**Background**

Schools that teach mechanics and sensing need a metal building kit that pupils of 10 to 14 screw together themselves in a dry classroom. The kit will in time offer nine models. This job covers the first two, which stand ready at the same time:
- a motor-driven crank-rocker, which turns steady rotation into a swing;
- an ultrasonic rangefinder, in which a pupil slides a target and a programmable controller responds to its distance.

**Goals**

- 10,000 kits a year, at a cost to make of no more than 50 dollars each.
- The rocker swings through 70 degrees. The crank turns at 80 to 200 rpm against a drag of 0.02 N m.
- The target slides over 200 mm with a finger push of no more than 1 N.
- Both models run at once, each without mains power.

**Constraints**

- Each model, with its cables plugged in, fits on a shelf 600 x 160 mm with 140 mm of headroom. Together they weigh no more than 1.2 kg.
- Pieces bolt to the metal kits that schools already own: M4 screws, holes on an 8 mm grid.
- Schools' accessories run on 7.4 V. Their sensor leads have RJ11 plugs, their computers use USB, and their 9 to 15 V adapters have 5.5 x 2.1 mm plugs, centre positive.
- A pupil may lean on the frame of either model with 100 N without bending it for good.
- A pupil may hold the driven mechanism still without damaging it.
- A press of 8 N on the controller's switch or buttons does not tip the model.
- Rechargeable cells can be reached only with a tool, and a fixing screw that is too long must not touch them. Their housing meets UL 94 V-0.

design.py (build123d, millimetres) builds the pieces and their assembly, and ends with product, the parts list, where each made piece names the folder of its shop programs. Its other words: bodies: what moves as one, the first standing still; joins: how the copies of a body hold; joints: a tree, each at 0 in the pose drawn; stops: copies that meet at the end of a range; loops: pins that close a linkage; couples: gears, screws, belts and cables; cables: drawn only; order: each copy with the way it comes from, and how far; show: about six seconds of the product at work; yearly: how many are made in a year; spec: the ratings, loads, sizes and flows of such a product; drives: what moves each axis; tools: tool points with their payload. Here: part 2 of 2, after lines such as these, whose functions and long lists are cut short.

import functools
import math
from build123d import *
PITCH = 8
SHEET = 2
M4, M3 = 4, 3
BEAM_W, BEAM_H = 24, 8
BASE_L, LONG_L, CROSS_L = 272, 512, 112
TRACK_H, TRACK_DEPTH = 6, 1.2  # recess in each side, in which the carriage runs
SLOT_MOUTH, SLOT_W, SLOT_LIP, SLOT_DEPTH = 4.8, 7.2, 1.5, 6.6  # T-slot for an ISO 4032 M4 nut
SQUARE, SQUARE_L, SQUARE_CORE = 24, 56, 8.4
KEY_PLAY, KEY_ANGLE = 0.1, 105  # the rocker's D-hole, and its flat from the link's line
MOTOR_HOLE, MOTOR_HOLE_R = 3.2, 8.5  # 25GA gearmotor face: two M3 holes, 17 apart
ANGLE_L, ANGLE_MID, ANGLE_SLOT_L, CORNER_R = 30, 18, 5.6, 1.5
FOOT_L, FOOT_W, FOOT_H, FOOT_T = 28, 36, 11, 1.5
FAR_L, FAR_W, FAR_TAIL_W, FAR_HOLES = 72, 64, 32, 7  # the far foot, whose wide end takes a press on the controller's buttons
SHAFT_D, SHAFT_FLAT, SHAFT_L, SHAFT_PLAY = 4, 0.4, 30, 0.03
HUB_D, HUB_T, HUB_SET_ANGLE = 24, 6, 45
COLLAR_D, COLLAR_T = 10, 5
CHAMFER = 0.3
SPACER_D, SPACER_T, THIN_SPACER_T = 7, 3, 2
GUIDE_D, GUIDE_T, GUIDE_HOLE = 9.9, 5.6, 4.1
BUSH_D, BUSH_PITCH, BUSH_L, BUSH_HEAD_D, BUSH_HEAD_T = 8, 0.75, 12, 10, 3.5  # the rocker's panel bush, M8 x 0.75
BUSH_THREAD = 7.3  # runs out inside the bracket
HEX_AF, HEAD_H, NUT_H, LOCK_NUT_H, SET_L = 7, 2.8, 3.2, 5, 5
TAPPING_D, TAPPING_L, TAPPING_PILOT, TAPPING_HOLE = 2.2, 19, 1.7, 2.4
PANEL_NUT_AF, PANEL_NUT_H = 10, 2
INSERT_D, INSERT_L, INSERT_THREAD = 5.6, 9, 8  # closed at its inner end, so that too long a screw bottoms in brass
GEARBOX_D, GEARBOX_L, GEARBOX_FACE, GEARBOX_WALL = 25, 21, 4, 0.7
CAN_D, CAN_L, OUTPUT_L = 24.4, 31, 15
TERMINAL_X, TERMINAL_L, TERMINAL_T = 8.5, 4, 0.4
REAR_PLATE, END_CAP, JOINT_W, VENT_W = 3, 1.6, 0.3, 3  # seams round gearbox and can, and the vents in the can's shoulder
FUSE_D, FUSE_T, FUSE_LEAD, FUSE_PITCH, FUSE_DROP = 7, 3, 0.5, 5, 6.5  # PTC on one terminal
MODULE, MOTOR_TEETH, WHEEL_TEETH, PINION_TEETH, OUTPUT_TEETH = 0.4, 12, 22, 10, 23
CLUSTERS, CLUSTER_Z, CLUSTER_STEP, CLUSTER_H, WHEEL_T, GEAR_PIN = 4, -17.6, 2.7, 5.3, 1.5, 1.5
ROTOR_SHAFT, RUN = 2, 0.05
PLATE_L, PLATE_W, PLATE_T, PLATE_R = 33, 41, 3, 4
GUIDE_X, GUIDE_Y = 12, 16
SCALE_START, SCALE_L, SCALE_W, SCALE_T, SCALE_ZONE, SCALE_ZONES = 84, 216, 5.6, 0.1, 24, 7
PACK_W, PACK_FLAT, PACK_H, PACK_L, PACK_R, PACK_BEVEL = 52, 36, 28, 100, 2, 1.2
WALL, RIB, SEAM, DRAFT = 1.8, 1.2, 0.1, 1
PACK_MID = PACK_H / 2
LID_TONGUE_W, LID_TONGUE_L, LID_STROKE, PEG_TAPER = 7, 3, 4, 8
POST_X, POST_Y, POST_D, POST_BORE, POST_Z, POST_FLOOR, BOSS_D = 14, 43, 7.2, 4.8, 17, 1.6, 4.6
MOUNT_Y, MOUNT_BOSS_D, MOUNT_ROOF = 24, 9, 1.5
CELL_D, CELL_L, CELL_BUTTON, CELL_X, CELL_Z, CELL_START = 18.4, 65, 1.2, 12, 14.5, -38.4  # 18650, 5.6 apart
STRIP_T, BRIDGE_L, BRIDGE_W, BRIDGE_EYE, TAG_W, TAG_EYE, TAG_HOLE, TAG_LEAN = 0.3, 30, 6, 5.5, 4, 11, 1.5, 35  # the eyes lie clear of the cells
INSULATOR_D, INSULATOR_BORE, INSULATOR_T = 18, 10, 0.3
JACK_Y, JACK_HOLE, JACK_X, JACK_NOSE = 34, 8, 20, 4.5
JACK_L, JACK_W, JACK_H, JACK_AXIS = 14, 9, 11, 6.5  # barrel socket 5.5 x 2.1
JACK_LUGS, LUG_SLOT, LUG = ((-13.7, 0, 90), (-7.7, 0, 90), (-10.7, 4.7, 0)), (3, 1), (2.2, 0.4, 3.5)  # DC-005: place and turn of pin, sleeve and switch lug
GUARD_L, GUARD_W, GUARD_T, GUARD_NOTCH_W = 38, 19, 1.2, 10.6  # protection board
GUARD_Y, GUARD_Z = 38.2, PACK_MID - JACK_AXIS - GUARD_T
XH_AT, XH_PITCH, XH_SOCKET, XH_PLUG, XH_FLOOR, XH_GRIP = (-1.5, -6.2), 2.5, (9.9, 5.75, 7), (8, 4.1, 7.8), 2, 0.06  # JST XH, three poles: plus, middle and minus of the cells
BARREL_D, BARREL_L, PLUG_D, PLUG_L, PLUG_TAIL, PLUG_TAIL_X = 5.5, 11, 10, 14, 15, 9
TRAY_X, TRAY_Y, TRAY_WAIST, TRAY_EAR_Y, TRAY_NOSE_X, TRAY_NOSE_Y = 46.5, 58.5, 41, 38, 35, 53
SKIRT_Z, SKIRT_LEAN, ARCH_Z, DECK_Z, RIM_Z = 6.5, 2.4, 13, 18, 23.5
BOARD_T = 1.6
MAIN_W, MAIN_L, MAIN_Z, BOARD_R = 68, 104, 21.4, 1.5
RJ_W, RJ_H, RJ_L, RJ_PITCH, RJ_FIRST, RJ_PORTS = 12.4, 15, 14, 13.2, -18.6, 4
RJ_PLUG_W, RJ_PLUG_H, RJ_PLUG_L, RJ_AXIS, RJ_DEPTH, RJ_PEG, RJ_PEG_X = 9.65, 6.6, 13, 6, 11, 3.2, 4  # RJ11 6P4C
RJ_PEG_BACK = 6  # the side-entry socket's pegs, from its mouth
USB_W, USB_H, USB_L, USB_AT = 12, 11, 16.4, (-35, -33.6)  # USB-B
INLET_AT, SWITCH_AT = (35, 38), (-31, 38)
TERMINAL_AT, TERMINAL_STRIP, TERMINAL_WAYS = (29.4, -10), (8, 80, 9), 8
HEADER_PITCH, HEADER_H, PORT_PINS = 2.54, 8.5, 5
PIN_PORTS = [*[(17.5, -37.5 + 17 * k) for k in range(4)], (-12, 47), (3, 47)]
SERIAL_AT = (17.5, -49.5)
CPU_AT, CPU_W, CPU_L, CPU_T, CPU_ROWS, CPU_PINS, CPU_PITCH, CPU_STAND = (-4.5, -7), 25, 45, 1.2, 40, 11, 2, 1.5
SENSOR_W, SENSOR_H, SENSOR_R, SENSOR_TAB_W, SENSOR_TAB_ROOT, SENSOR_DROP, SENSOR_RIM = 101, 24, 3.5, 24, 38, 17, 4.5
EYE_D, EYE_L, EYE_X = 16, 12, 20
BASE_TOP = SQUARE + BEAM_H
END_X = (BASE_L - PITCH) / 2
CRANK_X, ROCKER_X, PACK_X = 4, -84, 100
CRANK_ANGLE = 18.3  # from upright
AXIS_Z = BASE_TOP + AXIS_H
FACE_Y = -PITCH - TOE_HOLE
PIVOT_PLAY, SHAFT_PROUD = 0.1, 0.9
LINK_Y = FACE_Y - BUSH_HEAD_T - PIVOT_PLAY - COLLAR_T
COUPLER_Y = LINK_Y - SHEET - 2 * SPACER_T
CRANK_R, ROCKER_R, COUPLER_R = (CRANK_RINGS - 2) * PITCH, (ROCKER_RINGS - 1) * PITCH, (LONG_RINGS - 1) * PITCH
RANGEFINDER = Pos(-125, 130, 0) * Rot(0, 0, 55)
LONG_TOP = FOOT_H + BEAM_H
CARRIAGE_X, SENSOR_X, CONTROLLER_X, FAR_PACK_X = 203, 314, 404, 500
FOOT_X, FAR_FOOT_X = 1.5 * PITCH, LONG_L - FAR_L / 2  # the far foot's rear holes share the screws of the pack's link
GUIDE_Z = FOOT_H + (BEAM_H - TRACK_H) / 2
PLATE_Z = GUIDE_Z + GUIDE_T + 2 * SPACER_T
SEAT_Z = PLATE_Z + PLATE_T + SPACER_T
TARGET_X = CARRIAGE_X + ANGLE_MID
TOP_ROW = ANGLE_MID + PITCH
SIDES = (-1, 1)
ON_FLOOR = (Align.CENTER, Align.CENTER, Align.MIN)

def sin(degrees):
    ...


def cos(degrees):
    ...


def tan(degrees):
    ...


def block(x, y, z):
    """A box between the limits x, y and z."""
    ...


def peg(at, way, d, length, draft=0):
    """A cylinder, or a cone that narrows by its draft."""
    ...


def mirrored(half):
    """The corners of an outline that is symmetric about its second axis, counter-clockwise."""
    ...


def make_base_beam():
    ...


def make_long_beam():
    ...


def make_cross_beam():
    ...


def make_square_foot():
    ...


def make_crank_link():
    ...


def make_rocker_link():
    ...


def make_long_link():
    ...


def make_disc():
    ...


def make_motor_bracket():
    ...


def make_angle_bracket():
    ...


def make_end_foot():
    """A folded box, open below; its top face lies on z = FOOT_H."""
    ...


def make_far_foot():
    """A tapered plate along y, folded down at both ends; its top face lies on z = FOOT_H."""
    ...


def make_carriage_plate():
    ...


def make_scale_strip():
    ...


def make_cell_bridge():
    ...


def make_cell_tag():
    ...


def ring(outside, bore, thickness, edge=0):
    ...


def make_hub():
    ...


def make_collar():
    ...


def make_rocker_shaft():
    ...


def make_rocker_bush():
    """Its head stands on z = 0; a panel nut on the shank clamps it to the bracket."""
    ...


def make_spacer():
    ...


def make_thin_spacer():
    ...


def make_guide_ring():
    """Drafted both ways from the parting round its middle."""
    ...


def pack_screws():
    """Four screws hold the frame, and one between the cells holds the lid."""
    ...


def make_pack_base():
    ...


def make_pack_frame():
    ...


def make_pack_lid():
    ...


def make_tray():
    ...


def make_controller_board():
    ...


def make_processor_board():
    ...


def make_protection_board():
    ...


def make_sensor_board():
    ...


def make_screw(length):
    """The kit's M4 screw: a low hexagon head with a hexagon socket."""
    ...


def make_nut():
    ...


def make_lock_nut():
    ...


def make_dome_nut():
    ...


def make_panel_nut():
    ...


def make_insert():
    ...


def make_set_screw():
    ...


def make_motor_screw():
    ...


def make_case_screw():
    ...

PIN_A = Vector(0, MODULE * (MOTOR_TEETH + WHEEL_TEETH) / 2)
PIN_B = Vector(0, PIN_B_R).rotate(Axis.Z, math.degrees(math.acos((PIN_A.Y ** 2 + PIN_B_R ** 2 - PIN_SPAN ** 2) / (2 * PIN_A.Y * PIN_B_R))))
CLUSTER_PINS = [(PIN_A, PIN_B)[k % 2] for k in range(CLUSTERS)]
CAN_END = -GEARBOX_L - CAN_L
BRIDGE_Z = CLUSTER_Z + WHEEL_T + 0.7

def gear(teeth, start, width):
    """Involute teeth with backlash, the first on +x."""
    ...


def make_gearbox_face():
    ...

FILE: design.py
def make_gearbox_cup():
    floor, top = CLUSTER_Z - RUN, -GEARBOX_FACE
    with BuildPart() as part:
        add(peg((0, 0, -GEARBOX_L), (0, 0, 1), GEARBOX_D, GEARBOX_L + top))
        chamfer(part.edges().filter_by(GeomType.CIRCLE), CHAMFER)
        with Locations((0, 0, REAR_PLATE - GEARBOX_L - JOINT_W)):
            add(ring(GEARBOX_D, GEARBOX_D - 2 * JOINT_W, JOINT_W), mode=Mode.SUBTRACT)
        add(peg((0, 0, floor), (0, 0, 1), GEARBOX_D - 2 * GEARBOX_WALL, GEARBOX_L), mode=Mode.SUBTRACT)
        add(peg((0, 0, -GEARBOX_L), (0, 0, 1), 7, GEARBOX_L), mode=Mode.SUBTRACT)
        for pin in (PIN_A, PIN_B):
            add(peg((pin.X, pin.Y, floor - 1), (0, 0, 1), GEAR_PIN, top - floor + 1))
        add(peg((PIN_B.X, PIN_B.Y, floor - 1), (0, 0, 1), 2 * GEAR_PIN, CLUSTER_STEP + 1))
        # Bridge with the output shaft's rear bush
        with BuildSketch(Plane.XY.offset(BRIDGE_Z)):
            Circle(1.7)
            Rectangle(3, GEARBOX_D / 2 - 0.4, align=(Align.CENTER, Align.MAX), rotation=30)
            Circle((ROTOR_SHAFT + RUN) / 2, mode=Mode.SUBTRACT)
        extrude(amount=2)
    return part.part


def make_motor_can():
    with BuildPart() as part:
        add(peg((0, 0, CAN_END), (0, 0, 1), CAN_D, CAN_L))
        fillet(part.edges().filter_by(GeomType.CIRCLE), 0.8)
        with Locations((0, 0, CAN_END + END_CAP)):
            add(ring(CAN_D, CAN_D - 2 * JOINT_W, JOINT_W), mode=Mode.SUBTRACT)
        with Locations((0, 0, -GEARBOX_L)), PolarLocations(CAN_D / 2, 4, 45):
            Box(VENT_W, VENT_W, VENT_W - 0.6, mode=Mode.SUBTRACT)
        add(peg((0, 0, CAN_END), (0, 0, -1), 6.4, 1.6))
        add(peg((0, 0, CAN_END + 2), (0, 0, 1), CAN_D - 1.6, CAN_L - 3.5), mode=Mode.SUBTRACT)
        add(peg((0, 0, CAN_END - 0.6), (0, 0, 1), ROTOR_SHAFT + RUN, CAN_L + 1), mode=Mode.SUBTRACT)
        # Two magnets, two brush arms, two terminals
        with BuildSketch(Plane.XY.offset(CAN_END + 8)):
            Circle(CAN_D / 2 - 0.5)
            Circle(8.3, mode=Mode.SUBTRACT)
            Rectangle(CAN_D, 6, mode=Mode.SUBTRACT)
        extrude(amount=19)
        for s in SIDES:
            add(block((s * (2 + RUN), s * (TERMINAL_X + 1)), (-0.75, 0.75), (CAN_END + 1, CAN_END + 5)))
            add(block((s * (TERMINAL_X - TERMINAL_T / 2), s * (TERMINAL_X + TERMINAL_T / 2)), (-1, 1), (CAN_END - TERMINAL_L, CAN_END + 1)))
    return part.part


def make_motor_fuse():
    """Its first lead runs along y through the origin, the second beside it toward -x."""
    with BuildPart() as part:
        with Locations((-FUSE_PITCH / 2, -FUSE_DROP)):
            Cylinder(FUSE_D / 2, FUSE_T)
        fillet(part.edges().filter_by(GeomType.CIRCLE), FUSE_T / 5)
        for x in (0, -FUSE_PITCH):
            add(peg((x, -FUSE_DROP, 0), (0, 1, 0), FUSE_LEAD, FUSE_DROP + 1))
    return part.part


def make_motor_rotor():
    with BuildPart() as part:
        add(peg((0, 0, CAN_END - 0.5), (0, 0, 1), ROTOR_SHAFT, CLUSTER_Z - CAN_END))
        add(peg((0, 0, CAN_END + 2 + RUN), (0, 0, 1), 4, CAN_L - 3.5 - 2 * RUN))
        with BuildSketch(Plane.XY.offset(CAN_END + 9)):
            Circle(8)
            with PolarLocations(5.6, 3):
                Circle(2, mode=Mode.SUBTRACT)
                Rectangle(6, 1.5, align=(Align.MIN, Align.CENTER), mode=Mode.SUBTRACT)
        extrude(amount=17)
        add(gear(MOTOR_TEETH, CLUSTER_Z - 1.4, WHEEL_T + 1.7))
    return part.part


def make_cluster_gear():
    with BuildPart() as part:
        add([gear(WHEEL_TEETH, 0, WHEEL_T), gear(PINION_TEETH, WHEEL_T, CLUSTER_H - WHEEL_T)])
        Hole((GEAR_PIN + RUN) / 2)
    return part.part


def make_output_shaft():
    start = CLUSTER_Z + (CLUSTERS - 2) * CLUSTER_STEP + CLUSTER_H + 0.2
    with BuildPart() as part:
        add(peg((0, 0, start), (0, 0, 1), SHAFT_D - SHAFT_PLAY, OUTPUT_L - start))
        chamfer(part.edges().sort_by(Axis.Z)[-1], CHAMFER)
        add(block((SHAFT_D / 2 - SHAFT_FLAT, SHAFT_D), (-SHAFT_D, SHAFT_D), (3, OUTPUT_L)), mode=Mode.SUBTRACT)
        add(peg((0, 0, OUTPUT_L), (0, 0, -1), 2, 5), mode=Mode.SUBTRACT)
        add(gear(OUTPUT_TEETH, start, -GEARBOX_FACE - RUN - start))
        add(peg((0, 0, BRIDGE_Z), (0, 0, 1), ROTOR_SHAFT, start - BRIDGE_Z))
        add(peg((0, 0, BRIDGE_Z + 2 + RUN), (0, 0, 1), 3, start - BRIDGE_Z - 2))
    return part.part


def gear_phases(output):
    """The angle of the rotor and of each cluster gear at which all teeth mesh, for that angle of the output."""
    phases, angle, teeth, centre = [], output, OUTPUT_TEETH, Vector(0, 0)
    for pin, driving in [*[(p, PINION_TEETH) for p in reversed(CLUSTER_PINS)], (Vector(0, 0), MOTOR_TEETH)]:
        toward = math.degrees(math.atan2(pin.Y - centre.Y, pin.X - centre.X))
        angle = toward + 180 - 180 / driving - (angle - toward) * teeth / driving
        phases.insert(0, angle % 360)
        teeth, centre = WHEEL_TEETH, pin
    return phases


# ---------------------------------------------------------------- bought: cells, sockets and plugs

def make_cell():
    with BuildPart() as part:
        Cylinder(CELL_D / 2, CELL_L - CELL_BUTTON, align=ON_FLOOR)
        chamfer(part.edges().filter_by(GeomType.CIRCLE), 0.4)
        Cylinder(3.3, CELL_L, align=ON_FLOOR)
    return part.part


def make_cell_insulator():
    return ring(INSULATOR_D, INSULATOR_BORE, INSULATOR_T)


def keyed_plug(grip=0):
    """Two ribs key it in its socket."""
    length, width, height = XH_PLUG
    with BuildPart() as part:
        Box(length - grip, width - grip, height, align=ON_FLOOR)
        with Locations((0, width / 2)), GridLocations(2 * XH_PITCH, 0, 2, 1):
            Box(1, XH_SOCKET[1] - width, height, align=ON_FLOOR)
    return part.part


def make_cell_socket():
    with BuildPart() as part:
        Box(*XH_SOCKET, align=ON_FLOOR)
        with Locations((0, 0, XH_FLOOR)):
            add(keyed_plug(XH_GRIP), mode=Mode.SUBTRACT)
    return part.part


def make_cell_plug():
    return keyed_plug()


def barrel_socket(nose):
    """Stands on z = 0 with its mouth toward +x; the body's front is at x = 0."""
    with BuildPart() as part:
        add(block((-3.5, 0), (-JACK_W / 2, JACK_W / 2), (0, JACK_H)))
        add(block((-JACK_L, 0), (-4, 4), (0, JACK_AXIS)))
        add(peg((nose, 0, JACK_AXIS), (-1, 0, 0), JACK_HOLE - 0.4, JACK_L + nose))
        add(peg((nose, 0, JACK_AXIS), (-1, 0, 0), BARREL_D, BARREL_L), mode=Mode.SUBTRACT)
        add(peg((nose - 1.5, 0, JACK_AXIS), (-1, 0, 0), 2, BARREL_L))
        for x, y, turn in JACK_LUGS:
            with Locations(Pos(x, y) * Rot(0, 0, turn)):
                Box(LUG[0], LUG[1], 2 * LUG[2])
        x, y, _ = JACK_LUGS[-1]
        add(block((x - LUG[0] / 2, x + LUG[0] / 2), (0, y), (0, LUG[2])))
    return part.part


def make_pack_socket():
    return barrel_socket(JACK_NOSE)


def make_inlet_socket():
    return barrel_socket(0)


def make_barrel_plug():
    """Its barrel points to -x from the origin; the lead leaves toward -z."""
    with BuildPart() as part:
        add(peg((0, 0, 0), (1, 0, 0), PLUG_D, PLUG_L))
        fillet(part.edges().sort_by(Axis.X)[-1], 2)
        add(peg((PLUG_TAIL_X, 0, 0), (0, 0, -1), 7.5, PLUG_TAIL, 4))
        add(peg((0, 0, 0), (-1, 0, 0), BARREL_D, BARREL_L))
        add(peg((-1, 0, 0), (-1, 0, 0), 2.1, BARREL_L), mode=Mode.SUBTRACT)
    return part.part


def rj11_socket(top_entry):
    """The mouth is at x = 0 and opens toward -x, with its latch way on top; the plug's axis is the x axis."""
    w, h = RJ_PLUG_W / 2 + SEAM / 2, RJ_PLUG_H / 2 + SEAM / 2
    with BuildPart() as part:
        add(block((0, RJ_L), (-RJ_W / 2, RJ_W / 2), (-RJ_AXIS, RJ_H - RJ_AXIS)))
        add(block((0, RJ_DEPTH), (-w, w), (-h, h)), mode=Mode.SUBTRACT)
        add(block((0, RJ_DEPTH), (-3.1, 3.1), (0, h + 2.5)), mode=Mode.SUBTRACT)
        add(block((1.2, RJ_DEPTH), (-3.1, 3.1), (0, h + 3.3)), mode=Mode.SUBTRACT)
        x, z, into_board = (RJ_L, 0, (1, 0, 0)) if top_entry else (RJ_PEG_BACK, -RJ_AXIS, (0, 0, -1))
        for s in SIDES:
            add(peg((x, s * RJ_PEG_X, z), into_board, RJ_PEG - SEAM, BOARD_T + 0.6))
    return part.part


def make_port_socket():
    return rj11_socket(False)


def make_sensor_socket():
    return rj11_socket(True)


def make_rj11_plug():
    h, nose = RJ_PLUG_H / 2, RJ_DEPTH
    with BuildPart() as part:
        add(block((nose - RJ_PLUG_L, nose), (-RJ_PLUG_W / 2, RJ_PLUG_W / 2), (-h, h)))
        with BuildSketch(Plane.XZ):
            Polygon((nose, h), (nose, h + 1), (3.5, h + 2.3), (1.3, h + 3), (1.3, h + 2.4), (-3.5, h + 2.4), (-3.5, h + 1.7), (3.5, h + 1.6), (nose - 1.2, h + 0.5), (nose - 1.2, h), align=None)
        extrude(amount=3, both=True)
    return part.part


def make_usb_socket():
    with BuildPart() as part:
        add(block((0, USB_L), (-USB_W / 2, USB_W / 2), (0, USB_H)))
        with BuildSketch(Plane.YZ), Locations((0, USB_H / 2)):
            Polygon(*mirrored([(4.2, -3.9), (4.2, 2.4), (2.8, 3.9)]), align=None)
            Rectangle(5.6, 3.2, mode=Mode.SUBTRACT)
        extrude(amount=9, mode=Mode.SUBTRACT)
    return part.part


def pin_socket(pins, pitch):
    with BuildPart() as part:
        Box(pins * pitch + 0.4, 2.5, HEADER_H, align=ON_FLOOR)
        with BuildSketch(Plane.XY.offset(HEADER_H)), GridLocations(pitch, 0, pins, 1):
            Circle(pitch / 8)
        extrude(amount=-6, mode=Mode.SUBTRACT)
    return part.part


def pin_header(pins, pitch, body, length):
    with BuildPart() as part:
        Box(pins * pitch, pitch, body, align=ON_FLOOR)
        with GridLocations(pitch, 0, pins, 1):
            Cylinder(pitch / 8, body + length, align=ON_FLOOR)
    return part.part


def make_pin_port():
    """Grooved between its contacts."""
    with BuildPart() as part:
        add(pin_socket(PORT_PINS, HEADER_PITCH))
        with GridLocations(HEADER_PITCH, 2.5, PORT_PINS - 1, 2):
            Box(0.6, 0.5, HEADER_H - 2, align=ON_FLOOR, mode=Mode.SUBTRACT)
    return part.part


def make_processor_socket():
    return pin_socket(CPU_PINS, CPU_PITCH)


def make_processor_pins():
    return pin_header(CPU_PINS, CPU_PITCH, CPU_STAND, 4)


def make_serial_header():
    return pin_header(PORT_PINS, HEADER_PITCH, 2.5, 6)


def make_terminal_strip():
    width, length, height = TERMINAL_STRIP
    with BuildPart() as part:
        Box(width, length, height, align=ON_FLOOR)
        chamfer(part.edges().filter_by(Axis.Y).group_by(Axis.Z)[-1], 1)
        with Locations((width / 2, 0, height / 2 - 0.5)), GridLocations(0, length / TERMINAL_WAYS, 1, TERMINAL_WAYS):
            Box(width, length / TERMINAL_WAYS - 2.5, height / 2, mode=Mode.SUBTRACT)
        # A sunk panel on top, and at each end a step with a catch above it
        with Locations((0, 0, height)):
            Box(width - 3, length - 4, 0.4, mode=Mode.SUBTRACT)
        for s in SIDES:
            end = (s * (length / 2 - 1), s * length / 2)
            add(block((-width, width), end, (height / 3, height)), mode=Mode.SUBTRACT)
            add(block((-width / 3, width / 3), end, (height / 2, 0.75 * height)))
    return part.part


def make_transducer():
    with BuildPart() as part:
        Cylinder(EYE_D / 2, EYE_L, align=ON_FLOOR)
        fillet(part.edges().sort_by(Axis.Z)[-1], 0.8)
        add(peg((0, 0, EYE_L), (0, 0, -1), EYE_D - 3, 4), mode=Mode.SUBTRACT)
        with Locations((0, 0, EYE_L - 4)):
            Cone(1, 3.5, 2, align=ON_FLOOR)
    return part.part


# ---------------------------------------------------------------- places

UP, DOWN, FRONT, BACK, LEFT, RIGHT = (0, 0, 1), (0, 0, -1), (0, -1, 0), (0, 1, 0), (-1, 0, 0), (1, 0, 0)
OVER = Rot(180, 0, 0)
TURNED = Rot(0, 0, 90)


def facing(at, z, x):
    return Location(Plane(at, x_dir=x, z_dir=z))


def on_axis(centre, y, angle=0):
    """A place on an axis across the base beam, with z toward the front and x at that angle above +x."""
    return facing((centre[0], y, centre[1]), FRONT, (cos(angle), 0, sin(angle)))


def spot(frame, *at):
    return [round(v, 3) for v in (frame * Pos(*at)).position]


def way(frame, direction):
    return [round(v, 5) for v in (frame * Pos(Vector(direction).normalized())).position - frame.position]


def heading(start, end):
    return math.degrees(math.atan2(end[1] - start[1], end[0] - start[0]))


CRANK_AXIS, ROCKER_AXIS = (CRANK_X, AXIS_Z), (ROCKER_X, AXIS_Z)
CRANK_WAY = 90 - CRANK_ANGLE
CRANK_PIN = (CRANK_X + CRANK_R * cos(CRANK_WAY), AXIS_Z + CRANK_R * sin(CRANK_WAY))
DIAGONAL = math.dist(ROCKER_AXIS, CRANK_PIN)
ROCKER_WAY = heading(ROCKER_AXIS, CRANK_PIN) + math.degrees(math.acos((ROCKER_R ** 2 + DIAGONAL ** 2 - COUPLER_R ** 2) / (2 * ROCKER_R * DIAGONAL)))
ROCKER_PIN = (ROCKER_X + ROCKER_R * cos(ROCKER_WAY), AXIS_Z + ROCKER_R * sin(ROCKER_WAY))
PINS = (CRANK_PIN, ROCKER_PIN)
FLAT_WAY = CRANK_WAY + HUB_SET_ANGLE
PHASES = gear_phases(FLAT_WAY)
MOTOR = on_axis(CRANK_AXIS, FACE_Y + SHEET)
FUSE = MOTOR * Pos(TERMINAL_X - (TERMINAL_T + FUSE_LEAD) / 2, 0, CAN_END - TERMINAL_L + FUSE_T / 2)
HUB = on_axis(CRANK_AXIS, LINK_Y + HUB_T, CRANK_WAY)
BUSH_FRONT = FACE_Y - BUSH_HEAD_T
COLLAR_WAY = ROCKER_WAY + KEY_ANGLE
COLLARS = [on_axis(ROCKER_AXIS, y, COLLAR_WAY) for y in (LINK_Y + COLLAR_T, BUSH_FRONT + BUSH_L + COLLAR_T, LINK_Y - SHEET)]
SET_TOP = SHAFT_D / 2 - SHAFT_FLAT + SET_L

FOOT_BOLTS = [(sx * END_X, sy * PITCH) for sx in SIDES for sy in SIDES]
BRACKET_BOLTS = [(x + s * PITCH, -PITCH) for x in (ROCKER_X, CRANK_X) for s in SIDES]
STRAPS = [Pos(PACK_X, 0, BASE_TOP), RANGEFINDER * Pos(FAR_PACK_X, 0, LONG_TOP)]
PACKS = [strap * Pos(0, 0, SHEET + SPACER_T) for strap in STRAPS]
CELL_END = CELL_START + CELL_L
CELLS = [facing((s * CELL_X, CELL_START if s < 0 else CELL_END, CELL_Z), (0, -s, 0), RIGHT) for s in SIDES]
TAGS = [facing((s * CELL_X, CELL_END, CELL_Z), BACK, LEFT) * Rot(0, 0, -s * TAG_LEAN) for s in SIDES]
CELL_SOCKET = Pos(XH_AT[0], GUARD_Y + XH_AT[1], GUARD_Z + GUARD_T)
PACK_PLUG = Pos(PACK_W / 2 + 0.2, JACK_Y, PACK_MID) * Rot(70, 0, 0)

RF = RANGEFINDER
END_BOLTS = [(x, s * PITCH) for x in (PITCH / 2, FAR_FOOT_X - (FAR_HOLES - 1) * PITCH / 2) for s in SIDES]
SENSOR_BOLTS = [(SENSOR_X + ANGLE_MID + sx * PITCH, sy * PITCH) for sx in SIDES for sy in SIDES]
CROSS_BOLTS = [(CONTROLLER_X + sx * PITCH, sy * PITCH) for sx in SIDES for sy in SIDES]
GUIDES = [(CARRIAGE_X + sx * GUIDE_X, sy * GUIDE_Y) for sx in SIDES for sy in SIDES]
SEAT_BOLTS = [(CARRIAGE_X + sx * PITCH, sy * PITCH) for sx in SIDES for sy in SIDES]
SENSOR = RF * facing((SENSOR_X - BOARD_T, 0, LONG_TOP + TOP_ROW + SENSOR_DROP), RIGHT, BACK)
SENSOR_SOCKET = SENSOR * facing((0, 0, BOARD_T + RJ_L), FRONT, DOWN)
TRAY = RF * Pos(CONTROLLER_X, 0, LONG_TOP + BEAM_H / 2)
MAIN = TRAY * Pos(0, 0, MAIN_Z + BOARD_T)
PORTS = [MAIN * Pos(-MAIN_W / 2, RJ_FIRST + k * RJ_PITCH, RJ_AXIS) for k in range(RJ_PORTS)]
CPU_STRIPS = [(CPU_AT[0], CPU_AT[1] + s * CPU_ROWS / 2) for s in SIDES]
INLET_PLUG = MAIN * Pos(INLET_AT[0] + 1.5, INLET_AT[1], JACK_AXIS) * Rot(70, 0, 0)

if __name__ == "__main__":
    screw_8, screw_12, screw_14, screw_16, screw_25 = (make_screw(length) for length in (8, 12, 14, 16, 25))
    nut, lock_nut, set_screw, spacer, collar = make_nut(), make_lock_nut(), make_set_screw(), make_spacer(), make_collar()
    long_link, angle_bracket, motor_bracket, square_foot = make_long_link(), make_angle_bracket(), make_motor_bracket(), make_square_foot()
    cluster, cell, tag, plug, rj11_plug = make_cluster_gear(), make_cell(), make_cell_tag(), make_barrel_plug(), make_rj11_plug()
    assembly = Compound(children=[
        # Crank-rocker: frame
        Pos(0, 0, SQUARE + BEAM_H / 2) * make_base_beam(),  # Base beam-1
        *[facing((s * END_X, 0, SQUARE / 2), RIGHT, BACK) * square_foot for s in SIDES],  # Square foot
        *[Pos(x, y, BASE_TOP) * screw_14 for x, y in FOOT_BOLTS],  # Screw M4x14
        *[Pos(x, y, SQUARE - SLOT_LIP) * TURNED * OVER * nut for x, y in FOOT_BOLTS],  # Nut
        *[Pos(x, FACE_Y, BASE_TOP) * motor_bracket for x in (ROCKER_X, CRANK_X)],  # Motor bracket
        *[Pos(x, y, BASE_TOP + SHEET) * screw_14 for x, y in BRACKET_BOLTS],  # Screw M4x14
        *[Pos(x, y, SQUARE) * OVER * nut for x, y in BRACKET_BOLTS],  # Nut
        # Crank-rocker: drive
        MOTOR * make_gearbox_face(),  # Gearbox face-1
        MOTOR * make_gearbox_cup(),  # Gearbox cup-1
        MOTOR * make_motor_can(),  # Motor can-1
        FUSE * make_motor_fuse(),  # Motor fuse-1
        MOTOR * Rot(0, 0, PHASES[0]) * make_motor_rotor(),  # Motor rotor-1
        *[MOTOR * Pos(pin.X, pin.Y, CLUSTER_Z + k * CLUSTER_STEP) * Rot(0, 0, PHASES[k + 1]) * cluster for k, pin in enumerate(CLUSTER_PINS)],  # Cluster gear
        MOTOR * Rot(0, 0, FLAT_WAY) * make_output_shaft(),  # Output shaft-1
        *[MOTOR * Pos(s * MOTOR_HOLE_R, 0, SHEET) * make_motor_screw() for s in SIDES],  # Motor screw
        HUB * make_hub(),  # Hub-1
        HUB * Rot(0, 0, HUB_SET_ANGLE) * facing((SET_TOP, 0, HUB_T / 2), RIGHT, UP) * set_screw,  # Set screw-1
        HUB * Pos(-PITCH, 0, HUB_T) * make_crank_link(),  # Crank link-1
        *[HUB * Pos(s * PITCH, 0, HUB_T + SHEET) * screw_8 for s in SIDES],  # Screw M4x8
        # Crank-rocker: rocker and coupler
        on_axis(ROCKER_AXIS, BUSH_FRONT) * OVER * make_rocker_bush(),  # Rocker bush-1
        on_axis(ROCKER_AXIS, FACE_Y + SHEET) * OVER * make_panel_nut(),  # Panel nut-1
        on_axis(ROCKER_AXIS, LINK_Y - SHEET - COLLAR_T - SHAFT_PROUD + SHAFT_L, COLLAR_WAY) * make_rocker_shaft(),  # Rocker shaft-1
        *[place * collar for place in COLLARS],  # Collar
        *[place * facing((SET_TOP, 0, COLLAR_T / 2), RIGHT, UP) * set_screw for place in COLLARS],  # Set screw
        on_axis(ROCKER_AXIS, LINK_Y, ROCKER_WAY) * make_rocker_link(),  # Rocker link-1
        *[on_axis(pin, LINK_Y) * OVER * screw_16 for pin in PINS],  # Screw M4x16
        *[on_axis(pin, LINK_Y - SHEET - k * SPACER_T) * spacer for pin in PINS for k in range(2)],  # Spacer

        on_axis(CRANK_PIN, COUPLER_Y - PIVOT_PLAY / 2, heading(*PINS)) * long_link,  # Long link-1
        *[on_axis(pin, COUPLER_Y - SHEET - PIVOT_PLAY) * lock_nut for pin in PINS],  # Lock nut
        # Both power packs, each on a link that is bolted across its beam
        *[strap * TURNED * Pos(-COUPLER_R / 2, 0, 0) * long_link for strap in STRAPS],  # Long link
        *[strap * Pos(0, s * PITCH, SHEET) * TURNED * screw_14 for strap in STRAPS[:1] for s in SIDES],  # Screw M4x14
        *[strap * Pos(0, s * PITCH, SHEET) * TURNED * screw_16 for strap in STRAPS[1:] for s in SIDES],  # Screw M4x16
        *[strap * Pos(0, s * PITCH, -BEAM_H - under) * TURNED * OVER * nut for strap, under in zip(STRAPS, (0, FOOT_T)) for s in SIDES],  # Nut
        *[strap * Pos(0, s * MOUNT_Y, SHEET) * spacer for strap in STRAPS for s in SIDES],  # Spacer
        *[strap * Pos(0, s * MOUNT_Y, 0) * OVER * screw_12 for strap in STRAPS for s in SIDES],  # Screw M4x12
        *[pack * make_pack_base() for pack in PACKS],  # Pack base
        *[pack * make_pack_frame() for pack in PACKS],  # Pack frame
        *[pack * make_pack_lid() for pack in PACKS],  # Pack lid
        *[pack * Pos(0, s * MOUNT_Y, 0) * make_insert() for pack in PACKS for s in SIDES],  # Blind insert
        *[pack * facing((0, s * (PACK_L / 2 - WALL - SEAM), PACK_MID), (0, -s, 0), UP) * make_dome_nut() for pack in PACKS for s in SIDES],  # Dome nut
        *[pack * place * cell for pack in PACKS for place in CELLS],  # Cell
        *[pack * place * Pos(0, 0, CELL_L - CELL_BUTTON) * make_cell_insulator() for pack in PACKS for place in CELLS],  # Cell insulator
        *[pack * facing((0, CELL_START, CELL_Z), FRONT, RIGHT) * make_cell_bridge() for pack in PACKS],  # Cell bridge
        *[pack * place * tag for pack in PACKS for place in TAGS],  # Cell tag
        *[pack * Pos(0, GUARD_Y, GUARD_Z) * make_protection_board() for pack in PACKS],  # Protection board
        *[pack * Pos(JACK_X, JACK_Y, GUARD_Z + GUARD_T) * make_pack_socket() for pack in PACKS],  # Pack socket
        *[pack * CELL_SOCKET * make_cell_socket() for pack in PACKS],  # Cell socket
        *[pack * CELL_SOCKET * Pos(0, 0, XH_FLOOR) * make_cell_plug() for pack in PACKS],  # Cell plug
        *[pack * Pos(x, y, GUARD_Z - POST_FLOOR) * OVER * make_case_screw() for pack in PACKS for x, y in pack_screws()],  # Case screw
        *[pack * PACK_PLUG * plug for pack in PACKS],  # Barrel plug
        # Rangefinder: frame
        RF * Pos(LONG_L / 2, 0, FOOT_H + BEAM_H / 2) * make_long_beam(),  # Long beam-1
        RF * facing((SCALE_START, TRACK_DEPTH - BEAM_W / 2, FOOT_H + BEAM_H / 2), FRONT, RIGHT) * make_scale_strip(),  # Scale strip-1
        RF * Pos(FOOT_X, 0, 0) * make_end_foot(),  # End foot-1
        RF * Pos(FAR_FOOT_X, 0, 0) * Rot(0, 0, -90) * make_far_foot(),  # Far foot-1
        *[RF * Pos(x, y, LONG_TOP) * TURNED * screw_14 for x, y in END_BOLTS],  # Screw M4x14
        *[RF * Pos(x, y, FOOT_H - FOOT_T) * TURNED * OVER * nut for x, y in END_BOLTS],  # Nut
        # Rangefinder: carriage
        RF * Pos(CARRIAGE_X, 0, PLATE_Z) * make_carriage_plate(),  # Carriage plate-1
        *[RF * Pos(x, y, PLATE_Z + PLATE_T) * screw_25 for x, y in GUIDES],  # Screw M4x25
        *[RF * Pos(x, y, GUIDE_Z) * make_guide_ring() for x, y in GUIDES],  # Guide ring
        *[RF * Pos(x, y, z) * spacer for z in (PLATE_Z - SPACER_T, PLATE_Z - 2 * SPACER_T) for x, y in GUIDES],  # Spacer
        *[RF * Pos(x, y, GUIDE_Z - k * THIN_SPACER_T) * make_thin_spacer() for k in (1, 2) for x, y in GUIDES],  # Thin spacer
        *[RF * Pos(x, y, GUIDE_Z - 2 * THIN_SPACER_T) * OVER * lock_nut for x, y in GUIDES],  # Lock nut
        *[RF * Pos(x, y, PLATE_Z + PLATE_T) * spacer for x, y in SEAT_BOLTS],  # Spacer
        RF * Pos(TARGET_X, 0, SEAT_Z) * TURNED * angle_bracket,  # Angle bracket-1
        *[RF * Pos(x, y, SEAT_Z + SHEET) * screw_12 for x, y in SEAT_BOLTS],  # Screw M4x12
        *[RF * Pos(x, y, PLATE_Z) * OVER * nut for x, y in SEAT_BOLTS],  # Nut
        RF * facing((TARGET_X, 0, SEAT_Z + TOP_ROW + 2 * PITCH), RIGHT, BACK) * make_disc(),  # Disc-1
        *[RF * facing((TARGET_X + SHEET, s * PITCH, SEAT_Z + TOP_ROW), RIGHT, UP) * screw_8 for s in SIDES],  # Screw M4x8
        *[RF * facing((TARGET_X - SHEET, s * PITCH, SEAT_Z + TOP_ROW), LEFT, UP) * nut for s in SIDES],  # Nut
        # Rangefinder: sensor
        RF * Pos(SENSOR_X, 0, LONG_TOP) * Rot(0, 0, -90) * angle_bracket,  # Angle bracket-2
        *[RF * Pos(x, y, LONG_TOP + SHEET) * screw_14 for x, y in SENSOR_BOLTS],  # Screw M4x14
        *[RF * Pos(x, y, FOOT_H) * OVER * nut for x, y in SENSOR_BOLTS],  # Nut
        SENSOR * make_sensor_board(),  # Sensor board-1
        *[SENSOR * Pos(s * EYE_X, 0, 0) * OVER * make_transducer() for s in SIDES],  # Transducer
        SENSOR_SOCKET * make_sensor_socket(),  # Sensor socket-1
        *[SENSOR * Pos(k * PITCH, -SENSOR_DROP, 0) * TURNED * OVER * screw_8 for k in (-1, 0, 1)],  # Screw M4x8
        *[SENSOR * Pos(k * PITCH, -SENSOR_DROP, BOARD_T + SHEET) * TURNED * nut for k in (-1, 0, 1)],  # Nut
        # Rangefinder: controller
        TRAY * TURNED * make_cross_beam(),  # Cross beam-1
        *[RF * Pos(x, y, LONG_TOP + BEAM_H) * make_screw(22) for x, y in CROSS_BOLTS],  # Screw M4x22
        *[RF * Pos(x, y, FOOT_H) * OVER * nut for x, y in CROSS_BOLTS],  # Nut
        TRAY * make_tray(),  # Tray-1
        *[TRAY * facing((sx * PITCH, sy * (TRAY_Y - (SKIRT_Z - HEX_AF / 2) * tan(DRAFT / 2)), 0), (0, sy, 0), UP) * screw_8 for sy in SIDES for sx in SIDES],  # Screw M4x8
        MAIN * Pos(0, 0, -BOARD_T) * make_controller_board(),  # Controller board-1
        *[place * make_port_socket() for place in PORTS],  # Port socket
        MAIN * Pos(*USB_AT) * make_usb_socket(),  # USB socket-1
        MAIN * Pos(*INLET_AT) * make_inlet_socket(),  # Inlet socket-1
        MAIN * Pos(*TERMINAL_AT) * make_terminal_strip(),  # Terminal strip-1
        *[MAIN * Pos(*at) * make_pin_port() for at in PIN_PORTS],  # Pin port
        MAIN * Pos(*SERIAL_AT) * make_serial_header(),  # Serial header-1
        *[MAIN * Pos(*at) * make_processor_socket() for at in CPU_STRIPS],  # Processor socket
        *[MAIN * Pos(*at, HEADER_H + CPU_STAND) * OVER * make_processor_pins() for at in CPU_STRIPS],  # Processor pins
        MAIN * Pos(*CPU_AT, HEADER_H + CPU_STAND) * make_processor_board(),  # Processor board-1
        *[place * rj11_plug for place in (SENSOR_SOCKET, PORTS[-1])],  # RJ11 plug
        INLET_PLUG * plug,  # Barrel plug-3
    ])


# ---------------------------------------------------------------- product

def some(piece, first, last=None):
    return [f"{piece}-{k}" for k in range(first, (last or first) + 1)]


def made(folder, material, finish, **more):
    return {"folder": folder, "material": material, "finish": finish, **more}


def bought(name, material, finish, grams, **more):
    return {"bought": name, "material": material, "finish": finish, "grams": grams, **more}


def thread(male, d, start, end):
    return {"male": male, "d": d, "pitch": {M3: 0.5, M4: 0.7, BUSH_D: BUSH_PITCH}[d], "from": list(start), "to": list(end)}


def hinge(name, on, moves, at):
    return {"name": name, "type": "hinge", "on": on, "moves": moves, "at": list(at), "axis": list(BACK)}


def put(copies, direction, travel=30, frame=Pos()):
    return {"put": [copies] if isinstance(copies, str) else copies, "from": way(frame, direction), "travel": travel}


def cable(d, finish, *stations):
    """Each station is a frame, a point in it and, if it matters, the cable's direction there."""
    return {"d": d, "finish": finish, "through": [["frame", spot(frame, *at), *[way(frame, w) for w in along]] for frame, at, *along in stations]}


def pack_copies(piece, k, each=1, before=0):
    return some(piece, before + k * each + 1, before + (k + 1) * each)


def pack_steps(k):
    pack, n = PACKS[k], k + 1
    cells = [put(pack_copies("Cell", k, 2), UP, 30, pack), put(f"Cell insulator-{2 * n - 1}", BACK, 10, pack), put(f"Cell insulator-{2 * n}", FRONT, 10, pack),
             put(f"Cell bridge-{n}", FRONT, 10, pack), put(pack_copies("Cell tag", k, 2), BACK, 10, pack)]
    board = [put(f"Protection board-{n}", UP, 10, pack), put([f"Pack socket-{n}", f"Cell socket-{n}"], UP, 15, pack)]
    *frame_screws, lid_screw = pack_copies("Case screw", k, len(pack_screws()))
    return [
        {"group": f"cells {n}", "steps": cells},
        {"group": f"protection {n}", "steps": board},
        {"group": f"pack {n}", "steps": [
            put(f"Pack base-{n}", UP, 30, pack),
            put(pack_copies("Blind insert", k, 2), DOWN, 15, pack),
            put(pack_copies("Dome nut", k, 2), UP, 25, pack),
            put(f"@protection {n}", UP, 25, pack),
            put(f"@cells {n}", UP, 30, pack),
            put(f"Cell plug-{n}", UP, 25, pack),
            put(f"Pack frame-{n}", UP, 25, pack),
            put(frame_screws, DOWN, 30, pack),
            {"put": [f"Pack lid-{n}"], "path": [[LID_STROKE * v for v in way(pack, FRONT)], [0, 0, 15]]},
            put(lid_screw, DOWN, 30, pack),
        ]},
    ]


def mount_pack(k):
    strap = STRAPS[k]
    return [
        put(f"Long link-{k + 2}", UP, 20, strap),
        put(some("Screw M4x16", 3, 4) if k else some("Screw M4x14", 9, 10), UP, 25, strap),
        put(pack_copies("Nut", k, 2, 8), DOWN, 20, strap),
        put(pack_copies("Spacer", k, 2, 4), UP, 10, strap),
        put(f"@pack {k + 1}", UP, 30, strap),
        put(pack_copies("Screw M4x12", k, 2), DOWN, 20, strap),
    ]


def pack_wires(pack):
    """From the two end tags, and from the bridge along the groove between the cells and past the lid's boss, to the cell plug."""
    plus, middle, minus = ((pack * CELL_SOCKET, (k * XH_PITCH, 0, XH_FLOOR + XH_PLUG[2]), DOWN) for k in (-1, 0, 1))
    eyes, eye_z = [(pack * tag, (0, TAG_EYE, STRIP_T), UP) for tag in TAGS], CELL_Z + BRIDGE_EYE
    return [
        cable(1.2, "red plastic", eyes[0], plus),
        cable(1.2, "black plastic", eyes[1], minus),
        cable(1, "blue plastic", (pack, (0, CELL_START, eye_z), BACK), (pack, (BOSS_D - 0.5, -LID_STROKE / 2, eye_z + 2), BACK), (pack, (0, CELL_END, eye_z + 2.5), BACK), middle),
    ]


def motor_wire(s):
    world, tail = Pos(), PACKS[0] * PACK_PLUG
    rear = FACE_Y + SHEET - CAN_END + TERMINAL_L
    return cable(1.7, "black plastic",
                 (FUSE, (-FUSE_PITCH, 0.5, -FUSE_LEAD / 2), DOWN) if s > 0 else (world, (CRANK_X - TERMINAL_X, rear, AXIS_Z), BACK),
                 (world, (CRANK_X + 8, rear + 13, AXIS_Z - 15 + s * 0.9), (1, 0.2, -0.8)),
                 (world, (48, rear + 15, BASE_TOP + 1 + s * 0.9), (1, 0, -0.12)),
                 (world, (PACK_X, rear + 18, BASE_TOP - 1.5 + s * 0.9), RIGHT),
                 (world, (PACK_X + 26, rear + 19, BASE_TOP + 4 + s * 0.9), (1, -0.3, 0.5)),
                 (tail, (PLUG_TAIL_X, s * 0.9, -PLUG_TAIL), UP))


ORANGE, ORANGE_ABS, STEEL = "#f07a0a anodised", "#fa5f14 plastic", "stainless steel 304"
PROFILE, STRIP = "aluminium 6063-T6", "aluminium 5052-H32"
GEARMOTOR = "DC motor 25GA370 with 45:1 spur gearbox, 6 to 9 V; at 6 V 120 rpm, 0.35 N m and 2.2 A stalled"
CLUSTER_NAMES = [f"cluster {k + 1}" for k in range(CLUSTERS)]
CARRIAGE_BACK = CARRIAGE_X - GUIDE_X - HEX_AF / 2 / cos(30) - FOOT_X - FOOT_L / 2
CARRIAGE_ON = SENSOR_X - BOARD_T - EYE_L - TARGET_X - SHEET

product = {
    "name": "9-in-1 metal mechanism kit: crank-rocker and rangefinder",
    "yearly": 10000,
    "pieces": {
        "Base beam": made("base_beam", PROFILE, ORANGE),
        "Long beam": made("long_beam", PROFILE, ORANGE),
        "Cross beam": made("cross_beam", PROFILE, ORANGE),
        "Square foot": made("square_foot", PROFILE, ORANGE),
        "End foot": made("end_foot", STRIP, ORANGE),
        "Far foot": made("far_foot", STRIP, ORANGE),
        "Motor bracket": made("motor_bracket", STRIP, ORANGE),
        "Angle bracket": made("angle_bracket", STRIP, ORANGE),
        "Crank link": made("crank_link", STRIP, ORANGE),
        "Rocker link": made("rocker_link", STRIP, ORANGE),
        "Long link": made("long_link", STRIP, ORANGE),
        "Disc": made("disc", STRIP, ORANGE),
        "Hub": made("hub", "aluminium 6061-T6", "aluminium"),
        "Collar": made("collar", "stainless steel 303", "stainless steel"),
        "Rocker shaft": made("rocker_shaft", "stainless steel 303", "stainless steel"),
        "Rocker bush": made("rocker_bush", "brass C360", "nickel", threads=[thread(True, BUSH_D, (0, 0, BUSH_L), (0, 0, BUSH_L - BUSH_THREAD))]),
        "Spacer": made("spacer", "PA6", "white plastic"),
        "Thin spacer": made("thin_spacer", "PA6", "white plastic"),
        "Guide ring": made("guide_ring", "acetal (POM)", "black plastic"),
        "Carriage plate": made("carriage_plate", "acrylic", "clear"),
        "Scale strip": made("scale_strip", "PET", "#1d4fb0 plastic"),
        "Tray": made("tray", "ABS", "black plastic"),
        "Pack base": made("pack_base", "ABS V0", ORANGE_ABS),
        "Pack frame": made("pack_frame", "ABS V0", ORANGE_ABS),
        "Pack lid": made("pack_lid", "ABS V0", ORANGE_ABS),
        "Cell bridge": made("cell_bridge", "steel DC01", "steel"),  # this and the tag come from strip that is bought nickel-plated
        "Cell tag": made("cell_tag", "steel DC01", "steel"),
        "Controller board": made("controller_board", "FR4", "black plastic"),
        "Processor board": made("processor_board", "FR4", "black plastic"),
        "Sensor board": made("sensor_board", "FR4", "black plastic"),
        "Protection board": made("protection_board", "FR4", "green plastic"),
        **{f"Screw M4x{n}": bought(f"M4x{n} screw with low hexagon head and 3 mm hex socket", STEEL, "stainless steel", round(0.8 + 0.08 * n, 1), threads=[thread(True, M4, (0, 0, 0), (0, 0, -n))])
           for n in (8, 12, 14, 16, 22, 25)},
        "Nut": {"bought": "ISO4032 M4"},
        "Lock nut": {"bought": "ISO10511 M4"},
        "Set screw": {"bought": "ISO4026 M3x5", "finish": "blackened steel"},
        "Motor screw": {"bought": "ISO7380 M3x6", "finish": "stainless steel"},
        "Dome nut": {"bought": "DIN1587 M4"},
        "Panel nut": bought("panel nut M8 x 0.75, 10 across flats", "brass C360", "nickel", 0.6, threads=[thread(False, BUSH_D, (0, 0, 0), (0, 0, PANEL_NUT_H))]),
        "Blind insert": bought("heat-set insert M4 x 9, tapered, knurled, closed end", "brass C360", "brass", 1, threads=[thread(False, M4, (0, 0, 0), (0, 0, INSERT_THREAD))]),
        "Case screw": {"bought": f"TAPPING {TAPPING_D}x{TAPPING_L}"},
        "Gearbox face": bought(GEARMOTOR, "zinc", "zinc steel", 12, threads=[thread(False, M3, (s * MOTOR_HOLE_R, 0, 0), (s * MOTOR_HOLE_R, 0, -GEARBOX_FACE)) for s in SIDES]),
        "Gearbox cup": bought(GEARMOTOR, "zinc", "zinc steel", 16),
        "Motor can": bought(GEARMOTOR, "steel DC01", "zinc steel", 35),
        "Motor rotor": bought(GEARMOTOR, "steel C45", "copper", 20),
        "Cluster gear": bought(GEARMOTOR, "steel C45", "steel", 0.9),
        "Output shaft": bought(GEARMOTOR, "steel C45", "steel", 3.4),
        "Motor fuse": bought("resettable PTC fuse, radial, 16 V, holds 0.75 A, trips at 1.3 A", "copper", "#d9a521 plastic", 0.3),
        "Cell": bought("lithium-ion cell 18650, 3.7 V 2200 mAh", "steel DC01", "#3a7fd0 plastic", 45),  # nickel-plated steel can in a sleeve
        "Cell insulator": bought("self-adhesive fish-paper ring for 18650 cells", "card", "#3f6b57 paint", 0.1),
        "Cell socket": bought("socket JST B3B-XH-A, 3 poles, 3 A", "PA6", "white plastic", 0.4),
        "Cell plug": bought("keyed plug JST XHP-3, 3 poles, 3 A", "PA6", "white plastic", 0.3),
        "Pack socket": bought("barrel socket 5.5 x 2.1 with round nose and DC-005 lugs, 3 A", "PBT-GF30", "black plastic", 1.8),
        "Inlet socket": bought("barrel socket DC-005 5.5 x 2.1, 3 A", "PBT-GF30", "black plastic", 1.5),
        "Barrel plug": bought("angled barrel plug 5.5 x 2.1, 3 A", "PVC", "black plastic", 4),
        "Port socket": bought("RJ11 socket 6P4C, side entry, two pegs", "PBT-GF30", "black plastic", 2.2),
        "Sensor socket": bought("RJ11 socket 6P4C, top entry", "PBT-GF30", "black plastic", 2.2),
        "RJ11 plug": bought("RJ11 plug 6P4C", "PC", "clear", 1),
        "USB socket": bought("USB-B socket", "brass C260", "nickel", 3.5),
        "Pin port": bought("pin socket 1 x 5, 2.54 mm", "PBT-GF30", "#b5121b plastic", 0.5),
        "Serial header": bought("pin header 1 x 5, 2.54 mm", "PBT-GF30", "#b5121b plastic", 0.4),
        "Processor socket": bought("pin socket 1 x 11, 2 mm", "PBT-GF30", "#b5121b plastic", 0.8),
        "Processor pins": bought("pin header 1 x 11, 2 mm", "brass C260", "#b5121b plastic", 0.4),
        "Terminal strip": bought("terminal strip, 8 two-pole ways, 3 A", "PA6", "#ff8a1e plastic", 9),
        "Transducer": bought("ultrasonic transducer 16 mm, 40 kHz", "aluminium 1050-H14", "aluminium", 2.3, inside="black plastic"),
    },
    # Each pin's lock nut is backed off 0.1, so pin and spacers turn with whichever link drags more; they are counted with crank and rocker
    "bodies": {
        "frame": ["Base beam-1"],
        "crank": ["Output shaft-1", "Hub-1", "Set screw-1", "Crank link-1", *some("Screw M4x8", 1, 2), "Screw M4x16-1", *some("Spacer", 1, 2), "Lock nut-1"],
        "coupler": ["Long link-1"],
        "rocker": ["Rocker link-1", "Rocker shaft-1", *some("Collar", 1, 3), *some("Set screw", 2, 4), "Screw M4x16-2", *some("Spacer", 3, 4), "Lock nut-2"],
        "rotor": ["Motor rotor-1"],
        **{name: [f"Cluster gear-{k + 1}"] for k, name in enumerate(CLUSTER_NAMES)},
        "carriage": ["Carriage plate-1", *some("Screw M4x25", 1, 4), *some("Guide ring", 1, 4), *some("Spacer", 9, 20), *some("Thin spacer", 1, 8), *some("Lock nut", 3, 6),
                     "Angle bracket-1", *some("Screw M4x12", 5, 8), *some("Nut", 17, 22), "Disc-1", *some("Screw M4x8", 3, 4)],
    },
    "joins": [
        ["Motor fuse-1", "Motor can-1", "solder"],
        ["Scale strip-1", "Long beam-1", "glue"],  # self-adhesive
        *[[f"Cell insulator-{k + 1}", f"Cell-{k + 1}", "glue"] for k in range(4)],
        *[[f"Blind insert-{k + 1}", f"Pack base-{k // 2 + 1}", "press"] for k in range(4)],  # pressed in hot
        # The strips are spot-welded to the cells
        *[[f"Cell tag-{k + 1}", f"Cell-{k + 1}", "weld"] for k in range(4)],
        *[[f"Cell bridge-{k // 2 + 1}", f"Cell-{k + 1}", "weld"] for k in range(4)],
        *[[f"{socket}-{n}", f"Protection board-{n}", "solder"] for socket in ("Pack socket", "Cell socket") for n in (1, 2)],
        # Plugs and the processor's pins are gripped by spring contacts and pull out by hand
        *[[f"Cell plug-{n}", f"Cell socket-{n}", "press"] for n in (1, 2)],
        *[[plug_copy, socket, "press"] for plug_copy, socket in zip(some("Barrel plug", 1, 3), ("Pack socket-1", "Pack socket-2", "Inlet socket-1"))],
        *[[f"Processor pins-{n}", f"Processor socket-{n}", "press"] for n in (1, 2)],
        *[[part, "Sensor board-1", "solder"] for part in (*some("Transducer", 1, 2), "Sensor socket-1")],
        *[[part, "Controller board-1", "solder"] for part in (*some("Port socket", 1, RJ_PORTS), *some("Pin port", 1, len(PIN_PORTS)), *some("Processor socket", 1, 2),
                                                              "USB socket-1", "Inlet socket-1", "Terminal strip-1", "Serial header-1")],
        *[[f"Processor pins-{n}", "Processor board-1", "solder"] for n in (1, 2)],
        ["Controller board-1", "Tray-1", "snap"],
        ["RJ11 plug-1", "Sensor socket-1", "snap"],
        ["RJ11 plug-2", f"Port socket-{RJ_PORTS}", "snap"],
    ],
    "joints": [
        hinge("crank", "frame", "crank", spot(MOTOR, 0, 0, 0)),
        hinge("crank pin", "crank", "coupler", spot(on_axis(CRANK_PIN, COUPLER_Y - SHEET / 2), 0, 0, 0)),
        hinge("rocker", "frame", "rocker", spot(on_axis(ROCKER_AXIS, FACE_Y + SHEET / 2), 0, 0, 0)),
        hinge("rotor", "frame", "rotor", spot(MOTOR, 0, 0, -GEARBOX_L)),
        *[hinge(name, "frame", name, spot(MOTOR, pin.X, pin.Y, CLUSTER_Z + (k + 1) * CLUSTER_STEP)) for k, (name, pin) in enumerate(zip(CLUSTER_NAMES, CLUSTER_PINS))],
        {"name": "carriage", "type": "slide", "on": "frame", "moves": "carriage", "at": spot(RF, CARRIAGE_X, 0, GUIDE_Z + GUIDE_T / 2), "axis": way(RF, RIGHT), "range": [-CARRIAGE_BACK, CARRIAGE_ON]},
    ],
    "stops": [
        {"joint": "carriage", "at": -CARRIAGE_BACK, "between": ["Lock nut-3", "End foot-1"]},
        {"joint": "carriage", "at": CARRIAGE_ON, "between": ["Disc-1", "Transducer-1"]},
    ],
    "loops": [{"between": ["coupler", "rocker"], "at": spot(on_axis(ROCKER_PIN, COUPLER_Y - SHEET / 2), 0, 0, 0), "axis": list(BACK)}],
    "couples": [
        {"follows": CLUSTER_NAMES[-1], "drive": "crank", "ratio": -OUTPUT_TEETH / PINION_TEETH, "between": [f"Cluster gear-{CLUSTERS}", "Output shaft-1"]},
        *[{"follows": CLUSTER_NAMES[k - 1], "drive": CLUSTER_NAMES[k], "ratio": -WHEEL_TEETH / PINION_TEETH, "between": [f"Cluster gear-{k}", f"Cluster gear-{k + 1}"]} for k in range(CLUSTERS - 1, 0, -1)],
        {"follows": "rotor", "drive": CLUSTER_NAMES[0], "ratio": -WHEEL_TEETH / MOTOR_TEETH, "between": ["Motor rotor-1", "Cluster gear-1"]},
    ],
    # The ratings are those at 6 V; on the pack, which gives 7.3 V under load, speed is a fifth higher
    "drives": [{"joint": "crank", "by": ["Gearbox face-1", "Output shaft-1"], "rated": 0.09, "peak": 0.35, "speed": 720, "brake": False}],
    "tools": [{"on": "Rocker link-1", "at": spot(on_axis(ROCKER_PIN, LINK_Y - SHEET / 2), 0, 0, 0), "payload_kg": 0}],
    # Each pack: two cells, 7.4 V, by the keyed cell plug to its protection board, which cuts at a short circuit; through a 2.6 A PTC and an ideal diode to the socket.
    #   The same socket charges it from a 9 to 15 V adapter, centre plus: the ideal diode blocks, and the board's charger gives 0.5 A up to 8.4 V, from 0 to 45 C.
    # Pack 1: plug and twin lead to the gearmotor, 0.3 A running. Stalled it takes 2.6 A from a full pack and 1.9 A from a flat one,
    #   and the motor fuse, which holds 0.75 A and trips at 1.3 A, cuts it within some 10 s.
    # Pack 2: by the power lead to the controller's inlet, 3 A fuse, switch and a MOSFET against reversed poles
    #   Motor rail, 3 A: the six pin ports, and an H-bridge for each of the two motor ports, limited to 1.4 A; this build leaves them empty.
    #   5 V rail, linear regulator, about 0.1 A: processor, USB bridge, buzzer, lamp, and by the RJ11 cable the sensor, 30 mA.
    # There is no brake, encoder, fan or stop button.
    "cables": [
        *[motor_wire(s) for s in SIDES],
        *[wire for pack in PACKS for wire in pack_wires(pack)],
        cable(3, "black plastic",
              (SENSOR_SOCKET, (RJ_DEPTH - RJ_PLUG_L, 0, 0), LEFT), (RF, (352, -4, 78), (0.6, 0, 1)), (RF, (355, 2, 104), (-0.3, 0.2, 1)), (RF, (337, 12, 117), (-1, 0.5, 0)),
              (RF, (322, 21, 98), (0, 0.1, -1)), (RF, (338, 21, 66), (1, 0, -1)), (PORTS[-1], (RJ_DEPTH - RJ_PLUG_L, 0, 0), RIGHT)),
        cable(3, "black plastic",
              (INLET_PLUG, (PLUG_TAIL_X, 0, -PLUG_TAIL), DOWN), (RF, (472, 74, 32), (1, 0.2, -0.4)), (RF, (512, 74, 25), RIGHT), (PACKS[1] * PACK_PLUG, (PLUG_TAIL_X, 0, -PLUG_TAIL), UP)),
    ],
    "order": [
        # Crank-rocker
        put(some("Square foot", 1, 2), UP),
        put(some("Nut", 1) + some("Nut", 3), FRONT, 40),
        put(some("Nut", 2) + some("Nut", 4), BACK, 40),
        put("Base beam-1", UP),
        put(some("Screw M4x14", 1, 4), UP),
        put(some("Motor bracket", 1, 2), UP),
        put(some("Screw M4x14", 5, 8), UP, 50),
        put(some("Nut", 5, 8), DOWN, 15),
        {"group": "gearmotor", "steps": [  # as its supplier builds it
            put(["Motor can-1", "Motor rotor-1"], FRONT), put("Gearbox cup-1", FRONT),
            *[put(copy, FRONT) for copy in some("Cluster gear", 1, CLUSTERS)], put("Output shaft-1", FRONT), put("Gearbox face-1", FRONT),
        ]},
        put("@gearmotor", BACK, 45),
        put("Motor fuse-1", BACK, 10),
        put(some("Motor screw", 1, 2), FRONT),
        put("Hub-1", FRONT),
        put("Set screw-1", (cos(FLAT_WAY), 0, sin(FLAT_WAY)), 20),
        put("Crank link-1", FRONT),
        put(some("Screw M4x8", 1, 2), FRONT),
        put("Rocker bush-1", FRONT), put("Panel nut-1", BACK),
        put("Rocker shaft-1", FRONT, 40),
        put("Collar-2", BACK), put("Collar-1", FRONT),
        put("Rocker link-1", FRONT), put("Collar-3", FRONT),
        put(some("Set screw", 2, 4), (cos(COLLAR_WAY), 0, sin(COLLAR_WAY)), 15),
        put(some("Screw M4x16", 1, 2), BACK),
        put(["Spacer-1", "Spacer-3"], FRONT), put(["Spacer-2", "Spacer-4"], FRONT),
        put("Long link-1", FRONT),
        put(some("Lock nut", 1, 2), FRONT),
        *pack_steps(0), *mount_pack(0),
        put("Barrel plug-1", RIGHT, 20),
        # Rangefinder
        {"group": "carriage", "steps": [
            put("Carriage plate-1", UP),
            put(some("Spacer", 17, 20), UP), put("Angle bracket-1", UP), put(some("Screw M4x12", 5, 8), UP, 40), put(some("Nut", 17, 20), DOWN),
            put(some("Screw M4x25", 1, 4), UP, 35),
            put(some("Spacer", 9, 12), DOWN), put(some("Spacer", 13, 16), DOWN), put(some("Guide ring", 1, 4), DOWN),
            put(some("Thin spacer", 1, 4), DOWN), put(some("Thin spacer", 5, 8), DOWN), put(some("Lock nut", 3, 6), DOWN),
            put("Disc-1", RIGHT, 20, RF), put(some("Screw M4x8", 3, 4), RIGHT, 20, RF), put(some("Nut", 21, 22), LEFT, 20, RF),
        ]},
        {"group": "sensor", "steps": [put("Sensor board-1", LEFT, 20, RF), put(some("Transducer", 1, 2), LEFT, 20, RF), put("Sensor socket-1", RIGHT, 20, RF)]},
        {"group": "processor", "steps": [put("Processor board-1", UP), put(some("Processor pins", 1, 2), DOWN, 10)]},
        {"group": "main board", "steps": [
            put("Controller board-1", UP),
            put([*some("Port socket", 1, RJ_PORTS), *some("Pin port", 1, len(PIN_PORTS)), *some("Processor socket", 1, 2), "USB socket-1", "Inlet socket-1", "Terminal strip-1", "Serial header-1"], UP),
            put("@processor", UP),
        ]},
        {"group": "controller", "steps": [put("Tray-1", UP), put("@main board", UP)]},
        *pack_steps(1),
        put("Long beam-1", UP),
        put("Scale strip-1", FRONT, 10, RF),
        put("@carriage", LEFT, CARRIAGE_X + 30, RF),
        put(["End foot-1", "Far foot-1"], DOWN, 20),
        put(some("Screw M4x14", 11, 14), UP),
        put(some("Nut", 13, 16), DOWN, 15),
        put("Angle bracket-2", UP),
        put(some("Screw M4x14", 15, 18), UP, 40),
        put(some("Nut", 23, 26), DOWN, 15),
        put("@sensor", UP, 40),
        put("Screw M4x8-6", LEFT, 20, RF), put("Nut-28", RIGHT, 20, RF),
        put(["Screw M4x8-5", "Screw M4x8-7"], LEFT, 20, RF), put(["Nut-27", "Nut-29"], RIGHT, 20, RF),
        put("Cross beam-1", UP),
        put(some("Screw M4x22", 1, 4), UP),
        put(some("Nut", 30, 33), DOWN, 15),
        put("@controller", UP, 40),
        put(some("Screw M4x8", 8, 9), FRONT, 20, RF),
        put(some("Screw M4x8", 10, 11), BACK, 20, RF),
        put("Barrel plug-3", RIGHT, 20, RF),
        *mount_pack(1),
        put("Barrel plug-2", RIGHT, 20, RF),
        put("RJ11 plug-1", RIGHT, 18, RF),
        put("RJ11 plug-2", LEFT, 18, RF),
    ],
    "show": [
        {"move": {"crank": 360, "carriage": 70}, "seconds": 1.5, "steady": True},
        {"move": {"crank": 1080, "carriage": -150}, "seconds": 3, "steady": True},
        {"move": {"crank": 1440, "carriage": 0}, "seconds": 1.5, "steady": True},
    ],
    "spec": {
        "grams": 1000,
        "volts": 7.4,
        "work": [
            {"drive": "crank", "by": "motor", "out": "rocker", "travel": 70, "newtons": 20, "rated": 90},
            {"drive": "carriage", "by": "finger", "out": "carriage", "travel": 200, "newtons": 1},
        ],
        # The crank stalled on a full pack, and a hand that leans on the beams
        "loads": [{"joint": "crank", "newton_metres": 0.49}, *[{"on": copy, "newtons": 100, "way": list(DOWN)} for copy in ("Base beam-1", "Long beam-1")]],
    },
}
